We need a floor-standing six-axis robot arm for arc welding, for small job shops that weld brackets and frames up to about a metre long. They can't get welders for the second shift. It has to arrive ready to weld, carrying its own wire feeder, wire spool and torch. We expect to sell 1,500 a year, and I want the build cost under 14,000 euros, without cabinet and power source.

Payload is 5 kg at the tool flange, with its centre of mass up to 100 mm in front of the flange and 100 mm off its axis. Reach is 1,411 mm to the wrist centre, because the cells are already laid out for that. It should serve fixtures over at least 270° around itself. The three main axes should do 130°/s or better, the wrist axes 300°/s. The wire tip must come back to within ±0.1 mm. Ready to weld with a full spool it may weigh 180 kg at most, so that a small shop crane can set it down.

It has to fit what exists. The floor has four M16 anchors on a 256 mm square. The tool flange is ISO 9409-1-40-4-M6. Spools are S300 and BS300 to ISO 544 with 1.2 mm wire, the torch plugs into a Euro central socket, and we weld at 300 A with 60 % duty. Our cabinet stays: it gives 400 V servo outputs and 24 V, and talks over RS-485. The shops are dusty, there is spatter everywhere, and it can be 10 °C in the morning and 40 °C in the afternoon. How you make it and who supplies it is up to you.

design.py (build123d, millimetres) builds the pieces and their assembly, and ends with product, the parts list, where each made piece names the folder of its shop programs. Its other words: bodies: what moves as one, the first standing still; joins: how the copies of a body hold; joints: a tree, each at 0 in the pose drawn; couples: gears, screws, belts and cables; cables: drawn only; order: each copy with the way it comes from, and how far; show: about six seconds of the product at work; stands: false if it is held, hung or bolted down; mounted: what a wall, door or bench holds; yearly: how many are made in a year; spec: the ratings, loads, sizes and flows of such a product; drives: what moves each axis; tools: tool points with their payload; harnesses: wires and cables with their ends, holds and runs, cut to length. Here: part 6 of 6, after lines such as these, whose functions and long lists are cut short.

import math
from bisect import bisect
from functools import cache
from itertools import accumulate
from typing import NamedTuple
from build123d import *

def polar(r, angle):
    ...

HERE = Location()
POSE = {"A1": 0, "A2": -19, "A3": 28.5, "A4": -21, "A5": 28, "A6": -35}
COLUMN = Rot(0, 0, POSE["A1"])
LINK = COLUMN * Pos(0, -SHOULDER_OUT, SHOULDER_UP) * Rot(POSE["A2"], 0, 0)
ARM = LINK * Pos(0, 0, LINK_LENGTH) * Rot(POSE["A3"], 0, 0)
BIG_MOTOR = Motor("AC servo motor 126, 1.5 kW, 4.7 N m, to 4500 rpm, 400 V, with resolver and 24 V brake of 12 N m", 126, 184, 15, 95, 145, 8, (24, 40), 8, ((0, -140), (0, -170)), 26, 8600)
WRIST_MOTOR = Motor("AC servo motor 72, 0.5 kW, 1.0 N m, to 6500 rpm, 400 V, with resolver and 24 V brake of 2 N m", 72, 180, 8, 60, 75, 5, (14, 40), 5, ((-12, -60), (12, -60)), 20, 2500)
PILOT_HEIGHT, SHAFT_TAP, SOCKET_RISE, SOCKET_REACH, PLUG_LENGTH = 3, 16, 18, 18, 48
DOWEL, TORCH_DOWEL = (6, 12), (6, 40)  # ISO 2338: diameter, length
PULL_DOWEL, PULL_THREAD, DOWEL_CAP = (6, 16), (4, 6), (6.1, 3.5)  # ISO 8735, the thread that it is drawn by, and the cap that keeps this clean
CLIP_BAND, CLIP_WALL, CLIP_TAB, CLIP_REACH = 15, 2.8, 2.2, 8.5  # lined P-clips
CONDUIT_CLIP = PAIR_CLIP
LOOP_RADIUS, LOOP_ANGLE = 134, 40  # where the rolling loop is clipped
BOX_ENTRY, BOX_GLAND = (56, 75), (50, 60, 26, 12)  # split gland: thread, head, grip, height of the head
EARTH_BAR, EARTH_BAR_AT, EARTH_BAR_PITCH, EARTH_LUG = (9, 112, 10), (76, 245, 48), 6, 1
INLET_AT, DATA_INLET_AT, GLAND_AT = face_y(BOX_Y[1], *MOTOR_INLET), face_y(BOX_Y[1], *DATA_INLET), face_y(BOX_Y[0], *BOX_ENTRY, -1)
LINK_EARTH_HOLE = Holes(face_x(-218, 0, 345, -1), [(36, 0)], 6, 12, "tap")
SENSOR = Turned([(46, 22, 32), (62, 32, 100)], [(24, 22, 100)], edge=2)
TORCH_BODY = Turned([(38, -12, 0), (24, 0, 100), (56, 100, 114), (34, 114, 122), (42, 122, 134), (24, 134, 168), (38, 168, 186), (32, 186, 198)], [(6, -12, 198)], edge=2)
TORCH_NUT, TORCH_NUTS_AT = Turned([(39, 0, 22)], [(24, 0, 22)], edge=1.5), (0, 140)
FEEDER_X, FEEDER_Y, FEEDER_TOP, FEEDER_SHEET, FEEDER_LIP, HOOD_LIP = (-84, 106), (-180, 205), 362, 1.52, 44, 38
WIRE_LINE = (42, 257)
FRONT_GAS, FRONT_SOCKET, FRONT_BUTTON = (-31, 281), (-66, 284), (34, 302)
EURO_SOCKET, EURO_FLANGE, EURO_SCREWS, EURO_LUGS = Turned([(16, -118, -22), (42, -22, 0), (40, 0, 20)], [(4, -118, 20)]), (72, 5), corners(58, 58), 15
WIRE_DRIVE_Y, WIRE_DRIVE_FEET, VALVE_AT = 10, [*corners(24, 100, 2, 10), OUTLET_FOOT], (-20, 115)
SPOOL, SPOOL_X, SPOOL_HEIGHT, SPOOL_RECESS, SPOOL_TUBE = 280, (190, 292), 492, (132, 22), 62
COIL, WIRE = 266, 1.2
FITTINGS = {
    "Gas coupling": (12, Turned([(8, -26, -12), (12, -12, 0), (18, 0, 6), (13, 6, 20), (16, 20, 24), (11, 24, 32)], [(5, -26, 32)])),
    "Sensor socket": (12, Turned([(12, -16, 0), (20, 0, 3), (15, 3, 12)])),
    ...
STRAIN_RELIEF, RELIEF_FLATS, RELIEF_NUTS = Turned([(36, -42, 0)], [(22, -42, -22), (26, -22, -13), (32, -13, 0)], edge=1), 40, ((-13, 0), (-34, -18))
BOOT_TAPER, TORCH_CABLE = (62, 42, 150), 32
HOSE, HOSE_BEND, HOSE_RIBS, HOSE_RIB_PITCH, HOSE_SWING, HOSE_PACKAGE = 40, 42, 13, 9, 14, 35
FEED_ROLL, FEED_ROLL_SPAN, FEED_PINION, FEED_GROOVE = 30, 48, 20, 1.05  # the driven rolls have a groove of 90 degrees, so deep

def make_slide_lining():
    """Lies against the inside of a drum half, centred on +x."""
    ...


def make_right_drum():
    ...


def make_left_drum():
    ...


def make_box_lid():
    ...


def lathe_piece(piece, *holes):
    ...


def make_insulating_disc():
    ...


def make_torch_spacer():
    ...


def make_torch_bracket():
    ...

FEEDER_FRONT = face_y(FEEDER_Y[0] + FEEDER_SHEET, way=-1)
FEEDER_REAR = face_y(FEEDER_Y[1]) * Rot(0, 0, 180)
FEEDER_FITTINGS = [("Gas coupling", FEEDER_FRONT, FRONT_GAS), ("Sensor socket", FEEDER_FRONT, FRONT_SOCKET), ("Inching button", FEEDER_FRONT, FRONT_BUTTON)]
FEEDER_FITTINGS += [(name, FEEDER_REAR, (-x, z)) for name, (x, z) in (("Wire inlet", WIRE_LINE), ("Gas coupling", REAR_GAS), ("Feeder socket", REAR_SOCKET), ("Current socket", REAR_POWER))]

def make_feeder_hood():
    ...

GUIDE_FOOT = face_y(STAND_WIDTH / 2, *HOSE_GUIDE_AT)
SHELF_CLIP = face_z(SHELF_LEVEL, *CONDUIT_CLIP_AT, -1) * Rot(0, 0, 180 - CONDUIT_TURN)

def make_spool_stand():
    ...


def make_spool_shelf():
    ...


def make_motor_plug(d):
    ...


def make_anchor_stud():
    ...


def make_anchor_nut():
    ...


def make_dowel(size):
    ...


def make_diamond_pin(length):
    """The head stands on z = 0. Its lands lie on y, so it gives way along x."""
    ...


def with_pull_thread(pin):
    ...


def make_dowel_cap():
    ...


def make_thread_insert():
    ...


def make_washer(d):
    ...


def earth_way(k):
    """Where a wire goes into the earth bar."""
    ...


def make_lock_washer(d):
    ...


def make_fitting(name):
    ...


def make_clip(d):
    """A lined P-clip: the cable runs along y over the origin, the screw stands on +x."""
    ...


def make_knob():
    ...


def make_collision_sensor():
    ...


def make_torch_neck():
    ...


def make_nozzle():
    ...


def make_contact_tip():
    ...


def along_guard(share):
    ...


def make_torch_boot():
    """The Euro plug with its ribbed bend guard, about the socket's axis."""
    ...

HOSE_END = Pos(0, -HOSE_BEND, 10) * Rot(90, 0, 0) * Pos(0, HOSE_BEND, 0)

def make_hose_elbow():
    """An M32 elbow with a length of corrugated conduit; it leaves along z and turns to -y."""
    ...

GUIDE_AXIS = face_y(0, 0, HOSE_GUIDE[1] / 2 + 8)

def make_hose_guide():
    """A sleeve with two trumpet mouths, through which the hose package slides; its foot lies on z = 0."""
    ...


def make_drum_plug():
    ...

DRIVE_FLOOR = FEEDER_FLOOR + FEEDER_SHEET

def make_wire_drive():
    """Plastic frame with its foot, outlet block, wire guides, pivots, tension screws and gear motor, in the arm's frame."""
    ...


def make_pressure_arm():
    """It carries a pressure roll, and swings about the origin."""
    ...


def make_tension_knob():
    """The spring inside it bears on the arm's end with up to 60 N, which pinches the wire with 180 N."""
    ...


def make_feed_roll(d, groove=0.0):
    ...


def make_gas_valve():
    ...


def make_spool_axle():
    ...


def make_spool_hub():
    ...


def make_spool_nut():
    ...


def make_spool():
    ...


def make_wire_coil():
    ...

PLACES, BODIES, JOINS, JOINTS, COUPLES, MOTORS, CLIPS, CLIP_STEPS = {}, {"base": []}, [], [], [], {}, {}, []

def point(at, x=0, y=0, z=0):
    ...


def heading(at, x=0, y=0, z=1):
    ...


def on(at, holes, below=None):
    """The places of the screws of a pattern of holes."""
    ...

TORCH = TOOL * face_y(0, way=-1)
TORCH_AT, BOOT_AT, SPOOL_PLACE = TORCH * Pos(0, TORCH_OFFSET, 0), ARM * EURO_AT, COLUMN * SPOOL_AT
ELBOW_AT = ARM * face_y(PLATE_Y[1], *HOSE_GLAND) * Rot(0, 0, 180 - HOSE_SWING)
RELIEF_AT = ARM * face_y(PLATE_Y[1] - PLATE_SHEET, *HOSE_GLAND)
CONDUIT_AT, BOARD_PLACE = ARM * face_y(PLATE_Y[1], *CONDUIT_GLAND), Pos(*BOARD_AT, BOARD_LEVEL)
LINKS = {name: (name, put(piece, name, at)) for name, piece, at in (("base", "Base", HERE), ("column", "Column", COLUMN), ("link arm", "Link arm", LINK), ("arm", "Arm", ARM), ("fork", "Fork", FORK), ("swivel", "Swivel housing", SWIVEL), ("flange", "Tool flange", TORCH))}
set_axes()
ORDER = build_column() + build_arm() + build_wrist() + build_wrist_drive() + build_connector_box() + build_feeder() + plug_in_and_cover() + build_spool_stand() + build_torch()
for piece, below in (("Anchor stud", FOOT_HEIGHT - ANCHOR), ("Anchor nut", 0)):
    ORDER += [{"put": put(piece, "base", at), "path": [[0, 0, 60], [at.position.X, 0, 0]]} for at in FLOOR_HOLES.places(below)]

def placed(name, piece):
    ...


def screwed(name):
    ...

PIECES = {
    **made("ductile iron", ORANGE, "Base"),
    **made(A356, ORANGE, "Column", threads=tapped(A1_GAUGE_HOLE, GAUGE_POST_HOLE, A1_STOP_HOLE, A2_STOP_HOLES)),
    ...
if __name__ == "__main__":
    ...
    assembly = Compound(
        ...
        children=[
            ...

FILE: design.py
            *placed("Feed pinion", make_feed_roll(FEED_PINION)),  # Feed pinion
            *placed("Feed roll", make_feed_roll(FEED_ROLL, FEED_GROOVE)),  # Feed roll
            *placed("Pressure arm", make_pressure_arm()),  # Pressure arm
            *placed("Tension knob", make_tension_knob()),  # Tension knob
            *placed("Pressure roll", make_feed_roll(FEED_ROLL)),  # Pressure roll
            *placed("Wire drive", make_wire_drive()),  # Wire drive
            *placed("Gas valve", make_gas_valve()),  # Gas valve
            *placed("Hose elbow", make_hose_elbow()),  # Hose elbow
            *placed("M23 plug", make_motor_plug(BIG_MOTOR.plug)),  # M23 plug
            *placed("M17 plug", make_motor_plug(WRIST_MOTOR.plug)),  # M17 plug
            *placed("Lock washer M6", make_lock_washer(6)),  # Lock washer M6
            *placed("Box lid", make_box_lid()),  # Box lid
            *placed("Right drum", make_right_drum()),  # Right drum
            *placed("Slide lining", make_slide_lining()),  # Slide lining
            *placed("Left drum", make_left_drum()),  # Left drum
            *placed("Drum plug", make_drum_plug()),  # Drum plug
            *placed("Feeder hood", make_feeder_hood()),  # Feeder hood
            *placed("Hood knob", make_knob()),  # Hood knob
            *placed("Spool axle", make_spool_axle()),  # Spool axle
            *placed("Spool hub", make_spool_hub()),  # Spool hub
            *placed("Spool stand", make_spool_stand()),  # Spool stand
            *placed("Spool shelf", make_spool_shelf()),  # Spool shelf
            *placed("Hose guide", make_hose_guide()),  # Hose guide
            *placed("P-clip 12", make_clip(12)),  # P-clip 12
            *placed("Conduit gland", make_fitting("Conduit gland")),  # Conduit gland
            *placed("Hose gland", make_fitting("Hose gland")),  # Hose gland
            *placed("Spool", make_spool()),  # Spool
            *placed("Welding wire", make_wire_coil()),  # Welding wire
            *placed("Spool nut", make_spool_nut()),  # Spool nut
            *placed("Dowel 6x12", make_dowel(DOWEL)),  # Dowel 6x12
            *placed("Diamond pin", make_diamond_pin(DOWEL[1])),  # Diamond pin
            *placed("Pull dowel", with_pull_thread(make_dowel(PULL_DOWEL))),  # Pull dowel
            *placed("Diamond pull dowel", with_pull_thread(make_diamond_pin(PULL_DOWEL[1]))),  # Diamond pull dowel
            *placed("Dowel cap", make_dowel_cap()),  # Dowel cap
            *placed("Dowel 6x40", make_dowel(TORCH_DOWEL)),  # Dowel 6x40
            *placed("Thread insert", make_thread_insert()),  # Thread insert
            *placed("Insulating disc", make_insulating_disc()),  # Insulating disc
            *placed("Washer M6", make_washer(6)),  # Washer M6
            *placed("Collision sensor", make_collision_sensor()),  # Collision sensor
            *placed("Torch body", lathe_piece(TORCH_BODY)),  # Torch body
            *placed("Torch nut", lathe_piece(TORCH_NUT)),  # Torch nut
            *placed("Torch neck", make_torch_neck()),  # Torch neck
            *placed("Gas nozzle", make_nozzle()),  # Gas nozzle
            *placed("Contact tip", make_contact_tip()),  # Contact tip
            *placed("Torch bracket", make_torch_bracket()),  # Torch bracket
            *placed("Torch spacer", make_torch_spacer()),  # Torch spacer
            *placed("Torch plug", make_torch_boot()),  # Torch plug
            *placed("Anchor stud", make_anchor_stud()),  # Anchor stud
            *placed("Anchor nut", make_anchor_nut()),  # Anchor nut
            *screwed("Button screw M3x8"),  # Button screw M3x8
            *screwed("Button screw M4x8"),  # Button screw M4x8
            *screwed("Button screw M5x10"),  # Button screw M5x10
            *screwed("Button screw M5x12"),  # Button screw M5x12
            *screwed("Button screw M6x16"),  # Button screw M6x16
            *screwed("Cap screw M3x12"),  # Cap screw M3x12
            *screwed("Cap screw M4x10"),  # Cap screw M4x10
            *screwed("Cap screw M4x12"),  # Cap screw M4x12
            *screwed("Cap screw M4x16"),  # Cap screw M4x16
            *screwed("Cap screw M4x20"),  # Cap screw M4x20
            *screwed("Cap screw M4x30"),  # Cap screw M4x30
            *screwed("Cap screw M5x12"),  # Cap screw M5x12
            *screwed("Cap screw M5x16"),  # Cap screw M5x16
            *screwed("Cap screw M5x20"),  # Cap screw M5x20
            *screwed("Cap screw M5x25"),  # Cap screw M5x25
            *screwed("Cap screw M6x12"),  # Cap screw M6x12
            *screwed("Cap screw M6x16"),  # Cap screw M6x16
            *screwed("Cap screw M6x20"),  # Cap screw M6x20
            *screwed("Cap screw M6x25"),  # Cap screw M6x25
            *screwed("Cap screw M6x50"),  # Cap screw M6x50
            *screwed("Cap screw M6x55"),  # Cap screw M6x55
            *screwed("Cap screw M6x80"),  # Cap screw M6x80
            *screwed("Cap screw M8x16"),  # Cap screw M8x16
            *screwed("Cap screw M8x20"),  # Cap screw M8x20
            *screwed("Cap screw M8x25"),  # Cap screw M8x25
            *screwed("Cap screw M8x30"),  # Cap screw M8x30
            *screwed("Cap screw M8x35"),  # Cap screw M8x35
            *screwed("Cap screw M8x60"),  # Cap screw M8x60
            *screwed("Cap screw M12x35"),  # Cap screw M12x35
            *screwed("Cap screw M12x45"),  # Cap screw M12x45
            *screwed("Countersunk screw M3x8"),  # Countersunk screw M3x8
            *screwed("Set screw M4x5"),  # Set screw M4x5
            *screwed("Set screw M4x10"),  # Set screw M4x10
            *screwed("Set screw M5x6"),  # Set screw M5x6
            *screwed("Set screw M6x10"),  # Set screw M6x10
        ]
    )

# ================================================================ wiring
# 400 V three-phase, from the six servo amplifiers in the cabinet: 3.5 A to A1 and A2, 2 A to A3, 1.3 A to each wrist motor, three times that at peak.
# 24 V for the brakes, 0.7 A at most for each, from the cabinet's two brake contactors. The stop circuit in the cabinet drops these and the amplifiers.
# Both are fused in the cabinet, come in at the heavy-duty inlet, and reach each motor in one screened cable of 4 x 0.75 + 2 x 0.34.
# The inlet's leading earth contact goes to the earth bar. From there go each motor's earth core and cable screen, and the bond of the link arm; the bar itself earths box and base.
# 24 V, 0.4 A, and the RS-485 line come in at the M23 socket and go to J7 of the resolver board, which has a fuse and makes its own 5 V and 3.3 V.
# J1 to J6 of the board serve the resolvers and the thermistors of A1 to A6, each by one screened cable of 8 x 0.14, whose screen the board takes to the box.
# The welding power source feeds the wire drive (42 V, 3 A), the gas valve (24 V, 0.2 A), the inching button and the collision sensor through the feeder's socket, whose nine-pin insert takes no plug of the base's.
# The welding current passes the insulated sockets of the feeder to the torch, and comes back through the work; the phenolic disc keeps it from the robot.
# The feeder's front coupling would bring air to blow out the nozzle; it has no hose
MOTOR_AMPS = {"A1": 3.5, "A2": 3.5, "A3": 2, "A4": 1.3, "A5": 1.3, "A6": 1.3}


def way(at, *points):
    return [point(at, *p) for p in points]


def hold(at, where, along, **more):
    return {"at": point(at, *where), "along": heading(at, *along), **more}


def tail(name, number, at, by, **more):
    """The end of wires at the back of a fitting."""
    return {"on": f"{name}-{number}", "by": by, "at": point(at, z=FITTINGS[name][1].outer[0][1]), "out": heading(at, z=-1), "row": heading(at, 1, 0, 0), **more}


def motor_harness():
    ends = {"inlet": {"on": "Connector box-1", "drawn": "Motor cable inlet-1", "by": "heavy-duty 40", "at": point(INLET_AT, z=-14), "out": heading(INLET_AT, z=-1), "amps": 16, "fitted_in_place": True}}
    ends["jackets"] = {"by": "strip", "body": "base", "at": [BOX_ENTRY[0], 222, BOX_ENTRY[1]], "along": [0, 1, 0]}
    ends["bar"] = {"on": "Earth bar-1", "by": "ferrule", "at": point(earth_way(7.5)), "out": [-1, 0, 0], "row": [0, 1, 0], "pitch": EARTH_BAR_PITCH}
    lug = on(LINK, LINK_EARTH_HOLE)[0]
    ends["link arm"] = {"on": "Link arm-1", "by": "ring M6", "at": point(lug), "out": heading(LINK, 0, -0.4, -1), "row": heading(lug)}
    cables, wires = [], [["PE", "inlet.PE", "bar.14", "2.5 mm2 green-yellow"], ["PE", "bar.13", "link arm.1", "2.5 mm2 green-yellow"]]
    for k, (axis, drive) in enumerate(MOTORS.items()):
        for kind, socket, plug, at in zip(("power", "resolver"), drive["sockets"], drive["plugs"], drive["mouths"]):
            ends[f"{axis} {kind}"] = {"on": socket, "drawn": plug, "by": f"{plug[:3]} {7 if kind == 'power' else 9}", "at": point(at, z=PLUG_LENGTH), "out": heading(at), "keyed": "by its insert", "after": plug}
        ends[f"J{k + 1}"] = {"board": "Resolver board-1", "ref": f"J{k + 1}", "keyed": "numbered by axis"}
        amps = MOTOR_AMPS[axis]
        cores = (("U", "black", amps), ("V", "brown", amps), ("W", "grey", amps), ("brake+", "red 0.34 mm2", 0.7), ("brake-", "blue 0.34 mm2", 0.7), ("PE", "green-yellow", 0), ("screen", "clear", 0))
        cables.append({"kind": "4x0.75+2x0.34 screened robot cable", "d": 6.9, "from": "jackets", "to": f"{axis} power", "cores": [[f"{axis} {net}", str(7 * k + pin), str(pin), colour, load] for pin, (net, colour, load) in enumerate(cores, 1)]})
        for pin, (net, colour, load) in enumerate(cores, 1):
            wires.append([f"{axis} {net}", f"jackets.{7 * k + pin}", f"inlet.{5 * k + pin}" if load else f"bar.{2 * k + pin - 5}", f"{'0.34' if 'brake' in net else '0.75'} mm2 {colour.split()[0]}", load])
        cores = zip((*(f"{net}{k + 1}" for net in ("EXC_P", "EXC_N", "SIN_P", "SIN_N", "COS_P", "COS_N", "TEMP")), "GND", "CHASSIS"), ("white", "brown", "green", "yellow", "grey", "pink", "blue", "red", "clear"))
        cables.append({"kind": "8x0.14 screened robot cable", "d": 5.4, "from": f"J{k + 1}", "to": f"{axis} resolver", "cores": [[net, str(pin), str(pin), colour, 0.05] for pin, (net, colour) in enumerate(cores, 1)]})
    holds = dict(CLIPS)
    holds["gland"] = hold(GLAND_AT, (0, 0, BOX_GLAND[3] / 2), (0, 0, 1), by="Split gland-1", after="Split gland-1")
    holds["box"] = hold(HERE, (BOX_ENTRY[0], 190, BOX_ENTRY[1]), (0, 1, 0))
    loop = [(*polar(LOOP_RADIUS, LOOP_ANGLE - a), z) for a, z in ((30, 57), (60, 57), (90, 57), (113, 79), (122, 133), (113, 187), (90, 208), (60, 208), (30, 208))]
    runs = [["inlet", 95, "jackets", 32, "box", 28, "gland"], ["jackets", 50, "bar"], ["link low", 85, "link arm"]] + [[f"J{k}", length, "box"] for k, length in enumerate((165, 150, 135, 155, 125, 125), 1)]
    trunk = [
        ["gland", 97, *way(HERE, (72, 118, 64)), "base", 660, *way(HERE, *loop), "skirt", 160, *way(COLUMN, (55, 119, 213), (15, 128, 234)), "riser"],
        ["riser", 125, *way(COLUMN, (-68, 106, 284)), "column", 280, *way(COLUMN, (-140, 22, 272), (-195, 15, 250), (-242, -25, 240)), "shoulder"],
        ["shoulder", 440, *way(COLUMN, (-246, -150, 375), (-246, -215, 460), (-240, -165, 555)), "link low", 142, "link high", 450, *way(LINK, (-215, -25, 520), (-205, -15, 640)), "elbow"],
        ["elbow", 235, *way(ARM, (-199, 155, 205), (-178, 182, 226), (-125, 228, 229)), "wing front", 102, "wing rear", 295, *way(ARM, (-106, 435, 207), (-96, 462, 160), (-60, 464, 100), (-22, 450, 70)), "rear"],
    ]
    runs += [{"via": via, "cover": "braid"} for via in trunk]
    runs += [["riser", 165, *way(COLUMN, (-56, 130, 305), (-35, 124, 346)), "A1", 150, *way(COLUMN, (55, 128, 325), (72, 112, 285)), "branch"], ["A1", 63, "A1 plugs"]]
    runs += [["branch", length, *way(COLUMN, (x, 10, 290), (x, -60, 315)), f"A2 {kind}"] for kind, x, length in (("power", 100, 215), ("resolver", 123, 220))]
    runs += [["A1 plugs", length, *way(COLUMN, (122, 102, (z + 362) / 2)), f"A1 {kind}"] for kind, z, length in (("power", 425, 165), ("resolver", 455, 175))]
    runs += [["rear", length, *way(ARM, (60, 368, 58), (122, 350, z)), f"A4 {kind}"] for kind, z, length in (("power", 76, 236), ("resolver", 60, 231))]
    runs += [["rear", length, f"{axis} {kind}"] for axis, lengths in (("A5", (160, 178)), ("A6", (78, 84))) for kind, length in zip(("power", "resolver"), lengths)]
    runs += [["rear", 332, *way(ARM, (38, 335, 25), (120, 230, 15)), "A3"], ["A3", 110, "A3 power"], ["A3", 110, "A3 resolver"]]
    return {"name": "Motor harness", "after": "Hose elbow-1", "ends": ends, "holds": holds, "runs": runs, "cables": cables, "wires": wires}


def data_harness():
    ends = {"socket": tail("Control socket", 1, DATA_INLET_AT, "solder", pitch=3), "J7": {"board": "Resolver board-1", "ref": "J7"}}
    wires = [[net, f"socket.{pin}", f"J7.{pin}", f"0.25 mm2 {colour}", amps] for pin, (net, colour, amps) in enumerate((("+24V", "red", 0.4), ("GND", "blue", 0.4), ("BUS_A", "white", 0.05), ("BUS_B", "brown", 0.05)), 1)]
    return {"name": "Data lead", "after": "Motor cable inlet-1", "ends": ends, "runs": [{"via": ["socket", 100, "J7"], "cover": "twisted"}], "wires": wires}


WELD_LEAD, WELD_AMPS = "70 mm2 silicone black", 232  # 300 A at 60 % duty
FEEDER_LOADS = (("motor", "0.75 mm2", 3), ("valve", "0.5 mm2", 0.2), ("button", "0.25 mm2", 0.02), ("sensor", "0.25 mm2", 0.02))
FEEDER_NETS = [(f"{end}{pole}", colour, amps) for end, _, amps in FEEDER_LOADS for pole, colour in (("+", "red"), ("-", "blue"))]

def feeder_harnesses():
    """Control wires, gas hoses and the welding lead inside the feeder."""
    _, sensor, button, _, gas_in, control, current = (ARM * panel * Pos(*spot, 0) for _, panel, spot in FEEDER_FITTINGS)
    valve = ARM * Pos(*VALVE_AT, DRIVE_FLOOR)
    ends = {
        "control": tail("Feeder socket", 1, control, "solder", pitch=2.2),
        "button": tail("Inching button", 1, button, "solder", pitch=4),
        "sensor": tail("Sensor socket", 1, sensor, "solder", pitch=4),
        "motor": {"on": "Wire drive-1", "by": "spade 6.3", "at": point(ARM, -45, WIRE_DRIVE_Y, 281), "out": heading(ARM), "row": heading(ARM, 1, 0, 0), "pitch": 14},
        "valve": {"on": "Gas valve-1", "by": "spade 6.3", "at": point(valve, z=58), "out": heading(ARM), "row": heading(ARM, 1, 0, 0), "pitch": 14},
    }
    holds = {"middle": hold(ARM, (-45, 75, 335), (0, 1, 0)), "front": hold(ARM, (-30, -80, 325), (0, 1, 0))}
    runs = [{"via": ["control", 120, "middle", 165, "front"], "cover": "ties"}, ["middle", 90, "motor"], ["control", 95, "valve"], ["front", 115, "button"], ["front", 105, "sensor"]]
    wires = [[net, f"control.{k + 1}", f"{net[:-1]}.{k % 2 + 1}", f"{FEEDER_LOADS[k // 2][1]} {colour}", amps] for k, (net, colour, amps) in enumerate(FEEDER_NETS)]
    port = lambda way: {"on": "Gas valve-1", "by": "fitting", "at": point(valve, 0, 30 * way, 14), "out": heading(valve, 0, way, 0)}
    lug = lambda side, by: {"on": "Euro socket-1", "by": by, "at": point(BOOT_AT, side * EURO_LUGS, 0, EURO_SOCKET.outer[1][1]), "out": heading(BOOT_AT, z=-1)}
    hoses = {"inlet": tail("Gas coupling", 2, gas_in, "fitting"), "valve in": port(1)}, {"valve out": port(-1), "torch": lug(-1, "fitting")}
    return [
        {"name": "Feeder loom", "after": "Hose elbow-1", "ends": ends, "holds": holds, "runs": runs, "wires": wires},
        *({"name": name, "after": "Hose elbow-1", "ends": ends, "runs": [[first, *run, second]], "cables": [{"kind": "PU hose 6x4", "d": 6, "from": first, "to": second}]} for name, ends, run in zip(("Gas inlet hose", "Gas hose"), hoses, ([34.3], [310, *way(ARM, (-5, 62, 262), (0, 20, 300), (5, -60, 285))])) for first, second in [ends]),
        {"name": "Welding lead", "after": "Hose elbow-1", "ends": {"in": tail("Current socket", 1, current, "screw"), "out": lug(1, "screw")}, "runs": [{"via": ["in", 334, *way(ARM, (80, 100, 236), (84, 30, 240), (82, -50, 248), (65, -115, 256)), "out"], "dressed": True}], "wires": [["weld+", "in.1", "out.1", WELD_LEAD, WELD_AMPS]]},
    ]


def supply_leads():
    """The end of the hose package from the welding power source, between its conduit and the feeder's rear panel."""
    *_, gas, control, current = (ARM * panel * Pos(*spot, 0) for _, panel, spot in FEEDER_FITTINGS)
    conduit = ELBOW_AT * HOSE_END
    ends = {"conduit": {"by": "open", "body": "arm", "at": point(conduit, z=HOSE_RIBS * HOSE_RIB_PITCH + 10), "out": heading(conduit, z=-1)}}
    for name, copy, by, at, z in (("gas", "Gas coupling-2", "fitting", gas, 32), ("control", "Feeder socket-1", "M23 9", control, 22), ("current", "Current socket-1", "screw", current, -8)):
        ends[name] = {"on": copy, "by": by, "at": point(at, z=z), "out": heading(at), "fitted_in_place": True}
    cores = [[net, str(pin), str(pin), colour, amps] for pin, (net, colour, amps) in enumerate(FEEDER_NETS, 1)]
    cables = [{"kind": "8x0.75 cable", "d": 9, "from": "conduit", "to": "control", "cores": cores}, {"kind": "PU hose 6x4", "d": 6, "from": "conduit", "to": "gas"}]
    runs = [["conduit", 240, point(conduit), point(ELBOW_AT, 0, -12, 40), point(ELBOW_AT, z=10), "fork"], ["fork", 221, "control"], ["fork", 231, "gas"], ["fork", 241, "current"]]
    holds = {"fork": hold(RELIEF_AT, (0, 0, sum(STRAIN_RELIEF.inner[0][1:]) / 2), (0, 0, 1), by="Strain relief-1")}
    return {"name": "Supply leads", "after": "Feeder hood-1", "ends": ends, "holds": holds, "runs": runs, "cables": cables, "wires": [["weld+", "conduit.9", "current.1", WELD_LEAD, WELD_AMPS]]}


def dressed(d, finish, *stations):
    """A hose of the welding gear, through (body, frame, point, direction)."""
    return {"d": d, "finish": finish, "through": [[body, point(at, *where), heading(at, *along)] for body, at, where, along in stations]}


# The hose package is 5 m long. Its conduit is latched in the elbow and its leads are clamped in the strain relief, so that the plate's wall takes its pull.
# It slides through the guide on the stand and draws on the slack that lies on the floor, 0.9 m for A2 and A3 and 0.6 m for A1. Its run over the floor to the welding power source is left out like the cabinet
# The wire runs in a conduit of its own, with no bend under R150, which is long enough for the whole travel of A2 and A3
GUIDE, WIRE_CLIP = COLUMN * GUIDE_FOOT * GUIDE_AXIS, COLUMN * SHELF_CLIP * Pos(0, 0, CONDUIT_CLIP / 2 + CLIP_WALL)
WIRE_BEND, WIRE_RISE = 150, 55  # degrees from the top of the coil to where the wire leaves it
CONDUIT_MOUTH = WIRE_CLIP * Pos(0, 0, WIRE_BEND) * Rot(-WIRE_RISE, 0, 0) * Pos(0, 0, -WIRE_BEND)
CONDUIT_LOOP = [((89, 420, 715), (-0.37, 0.92, -0.1)), ((-45, 840, 770), (-0.25, 0.88, 0.4)), ((-95, 1020, 985), (0.02, 0, 1)), ((-50, 890, 1200), (0.2, -0.82, 0.53)), ((1, 640, 1285), (0.18, -0.97, 0.15))]
WELDING_HOSES = [
    dressed(TORCH_CABLE, "black rubber", ("flange", TORCH_AT, (0, 0, TORCH_BODY.outer[0][1]), (0, 0, -1)), ("fork", HERE, (5, -738, 1190), (0.05, 0, 1)), ("fork", HERE, (25, -660, 1283), (0.1, 1, 0)), ("arm", BOOT_AT * along_guard(1), (0, 0, 0), (0, 0, -1))),
    dressed(HOSE_PACKAGE, "black rubber", ("arm", ELBOW_AT * HOSE_END, (0, 0, HOSE_RIBS * HOSE_RIB_PITCH), (0, 0, 1)), ("column", COLUMN, (150, 370, 925), (0.1, -0.65, -0.75)), ("column", COLUMN, (156, 228, 750), (-0.08, -0.5, -0.85)), ("column", GUIDE, (0, 0, 0), (0, 0, 1)), ("column", COLUMN, (112, 230, 370), (-0.15, 0.5, -0.85)), ("base", HERE, (20, 430, 130), (-0.35, 0.65, -0.65)), ("base", HERE, (-130, 660, HOSE_PACKAGE / 2), (-0.55, 0.83, 0))),
    # the two ends of the collision sensor's lead, which runs inside the sleeve of the torch cable
    dressed(5, "black rubber", ("arm", ARM * FEEDER_FRONT, (*FRONT_SOCKET, 12), (0, 0, 1)), ("arm", ARM, (-30, -350, 280), (0, -1, -0.1)), ("arm", ARM, (-25, -417, 258), (0, 0, -1)), ("arm", BOOT_AT, (-BOOT_TAPER[1] / 2, 0, BOOT_TAPER[2]), (0.6, 0, -1))),
    dressed(5, "black rubber", ("flange", TORCH_AT, (0, 21, SENSOR.outer[0][1]), (0, 0.5, -1)), ("flange", TORCH_AT, (0, 42, -15), (0, -0.3, -1)), ("flange", TORCH_AT, (0, TORCH_CABLE / 2, -28), (0, -1, 0.3))),
    # the welding wire from the coil, its conduit, and the wire between the rolls
    dressed(WIRE, "bright steel", ("column", COLUMN * Pos(0, 0, SPOOL_HEIGHT) * Rot(WIRE_RISE, 0, 0), (sum(SPOOL_X) / 2, 0, (COIL + WIRE) / 2), (0, 1, 0)), ("column", CONDUIT_MOUTH, (0, 0, 0), (0, 1, 0))),
    dressed(CONDUIT_CLIP, "black plastic", ("column", CONDUIT_MOUTH, (0, 0, 0), (0, 1, 0)), ("column", WIRE_CLIP, (0, 0, 0), (0, 1, 0)), *(("column", COLUMN, *station) for station in CONDUIT_LOOP), ("arm", CONDUIT_AT, (0, 0, 20), (0, 0, -1)), ("arm", ARM * FEEDER_REAR, (-WIRE_LINE[0], WIRE_LINE[1], 26), (0, 0, -1))),
    dressed(WIRE, "bright steel", *(("arm", ARM, (WIRE_LINE[0], y, WIRE_LINE[1]), (0, -1, 0)) for y in (FEEDER_Y[1] + FITTINGS["Wire inlet"][1].outer[0][1], FEEDER_Y[0] - EURO_SOCKET.outer[0][1]))),
]

# rated and peak torque at the joint in N m, worked out from motor and gearing; speed in degrees a second
RATINGS = {"A1": (480, 1200, 154), "A2": (480, 1200, 154), "A3": (225, 600, 228), "A4": (55, 130, 343), "A5": (24, 50, 384), "A6": (11, 23, 721)}


def stroke(seconds, angles, wire=None):
    feed = {} if wire is None else {"wire feed": -round(360 * wire / math.pi / FEED_PINION), "spool": round(360 * wire / math.pi / SPOOL)}
    return {"move": dict(zip(POSE, angles)) | feed, "seconds": seconds, **({"steady": True} if feed else {})}


SHOW = [
    stroke(0.6, (9.2, 0.8, -0.6, 16, -2.3, -19.6), 100),
    stroke(0.6, (18, 3.2, -2.3, 32.6, -2.5, -39.7), 200),
    stroke(0.6, (26, 6.8, -5.1, 46.7, -0.8, -57.1), 300),
    stroke(0.4, (26, 8.4, -20.1, 39.1, 11.7, -48)),
    stroke(1.4, (-130, 2, -15.2, 6, 12.5, -7.2)),
    stroke(0.4, (-130, 6.1, -0.9, -4.3, -4.8, 4.7)),
    stroke(0.6, (-130, 15.8, -9.3, -5.7, -6, 6.2), 400),
    stroke(0.6, (-130, 25.4, -19.1, -5.4, -5.7, 5.9), 500),
    stroke(0.4, (-130, 25.8, -32.3, 3.6, 6.2, -4.2)),
    stroke(1.3, (0, 0, 0, 0, 0, 0)),
]

product = {
    "name": "Six-axis arc-welding robot",
    "yearly": 1500,
    "pieces": PIECES,
    "bodies": BODIES,
    "joins": JOINS,
    "joints": JOINTS,
    "couples": COUPLES,
    "drives": [{"joint": axis, "by": MOTORS[axis]["stator"] + MOTORS[axis]["rotor"], "rated": rated, "peak": peak, "speed": speed, "brake": True, **({"with": "A4"} if axis in ("A5", "A6") else {})} for axis, (rated, peak, speed) in RATINGS.items()]  # the A6 motor also turns with A5
    + [{"joint": "wire feed", "by": ["Wire drive-1", "Feed pinion-1"], "rated": 2.5, "peak": 5, "speed": 1900}],
    "tools": [{"on": "Tool flange-1", "at": point(TORCH), "payload_kg": 5}],
    "harnesses": [motor_harness(), data_harness(), *feeder_harnesses(), supply_leads()],
    "cables": WELDING_HOSES,
    "order": ORDER,
    "stands": False,
    "mounted": ["Base-1"],
    "show": SHOW,
    "spec": {"grams": 162000},
}
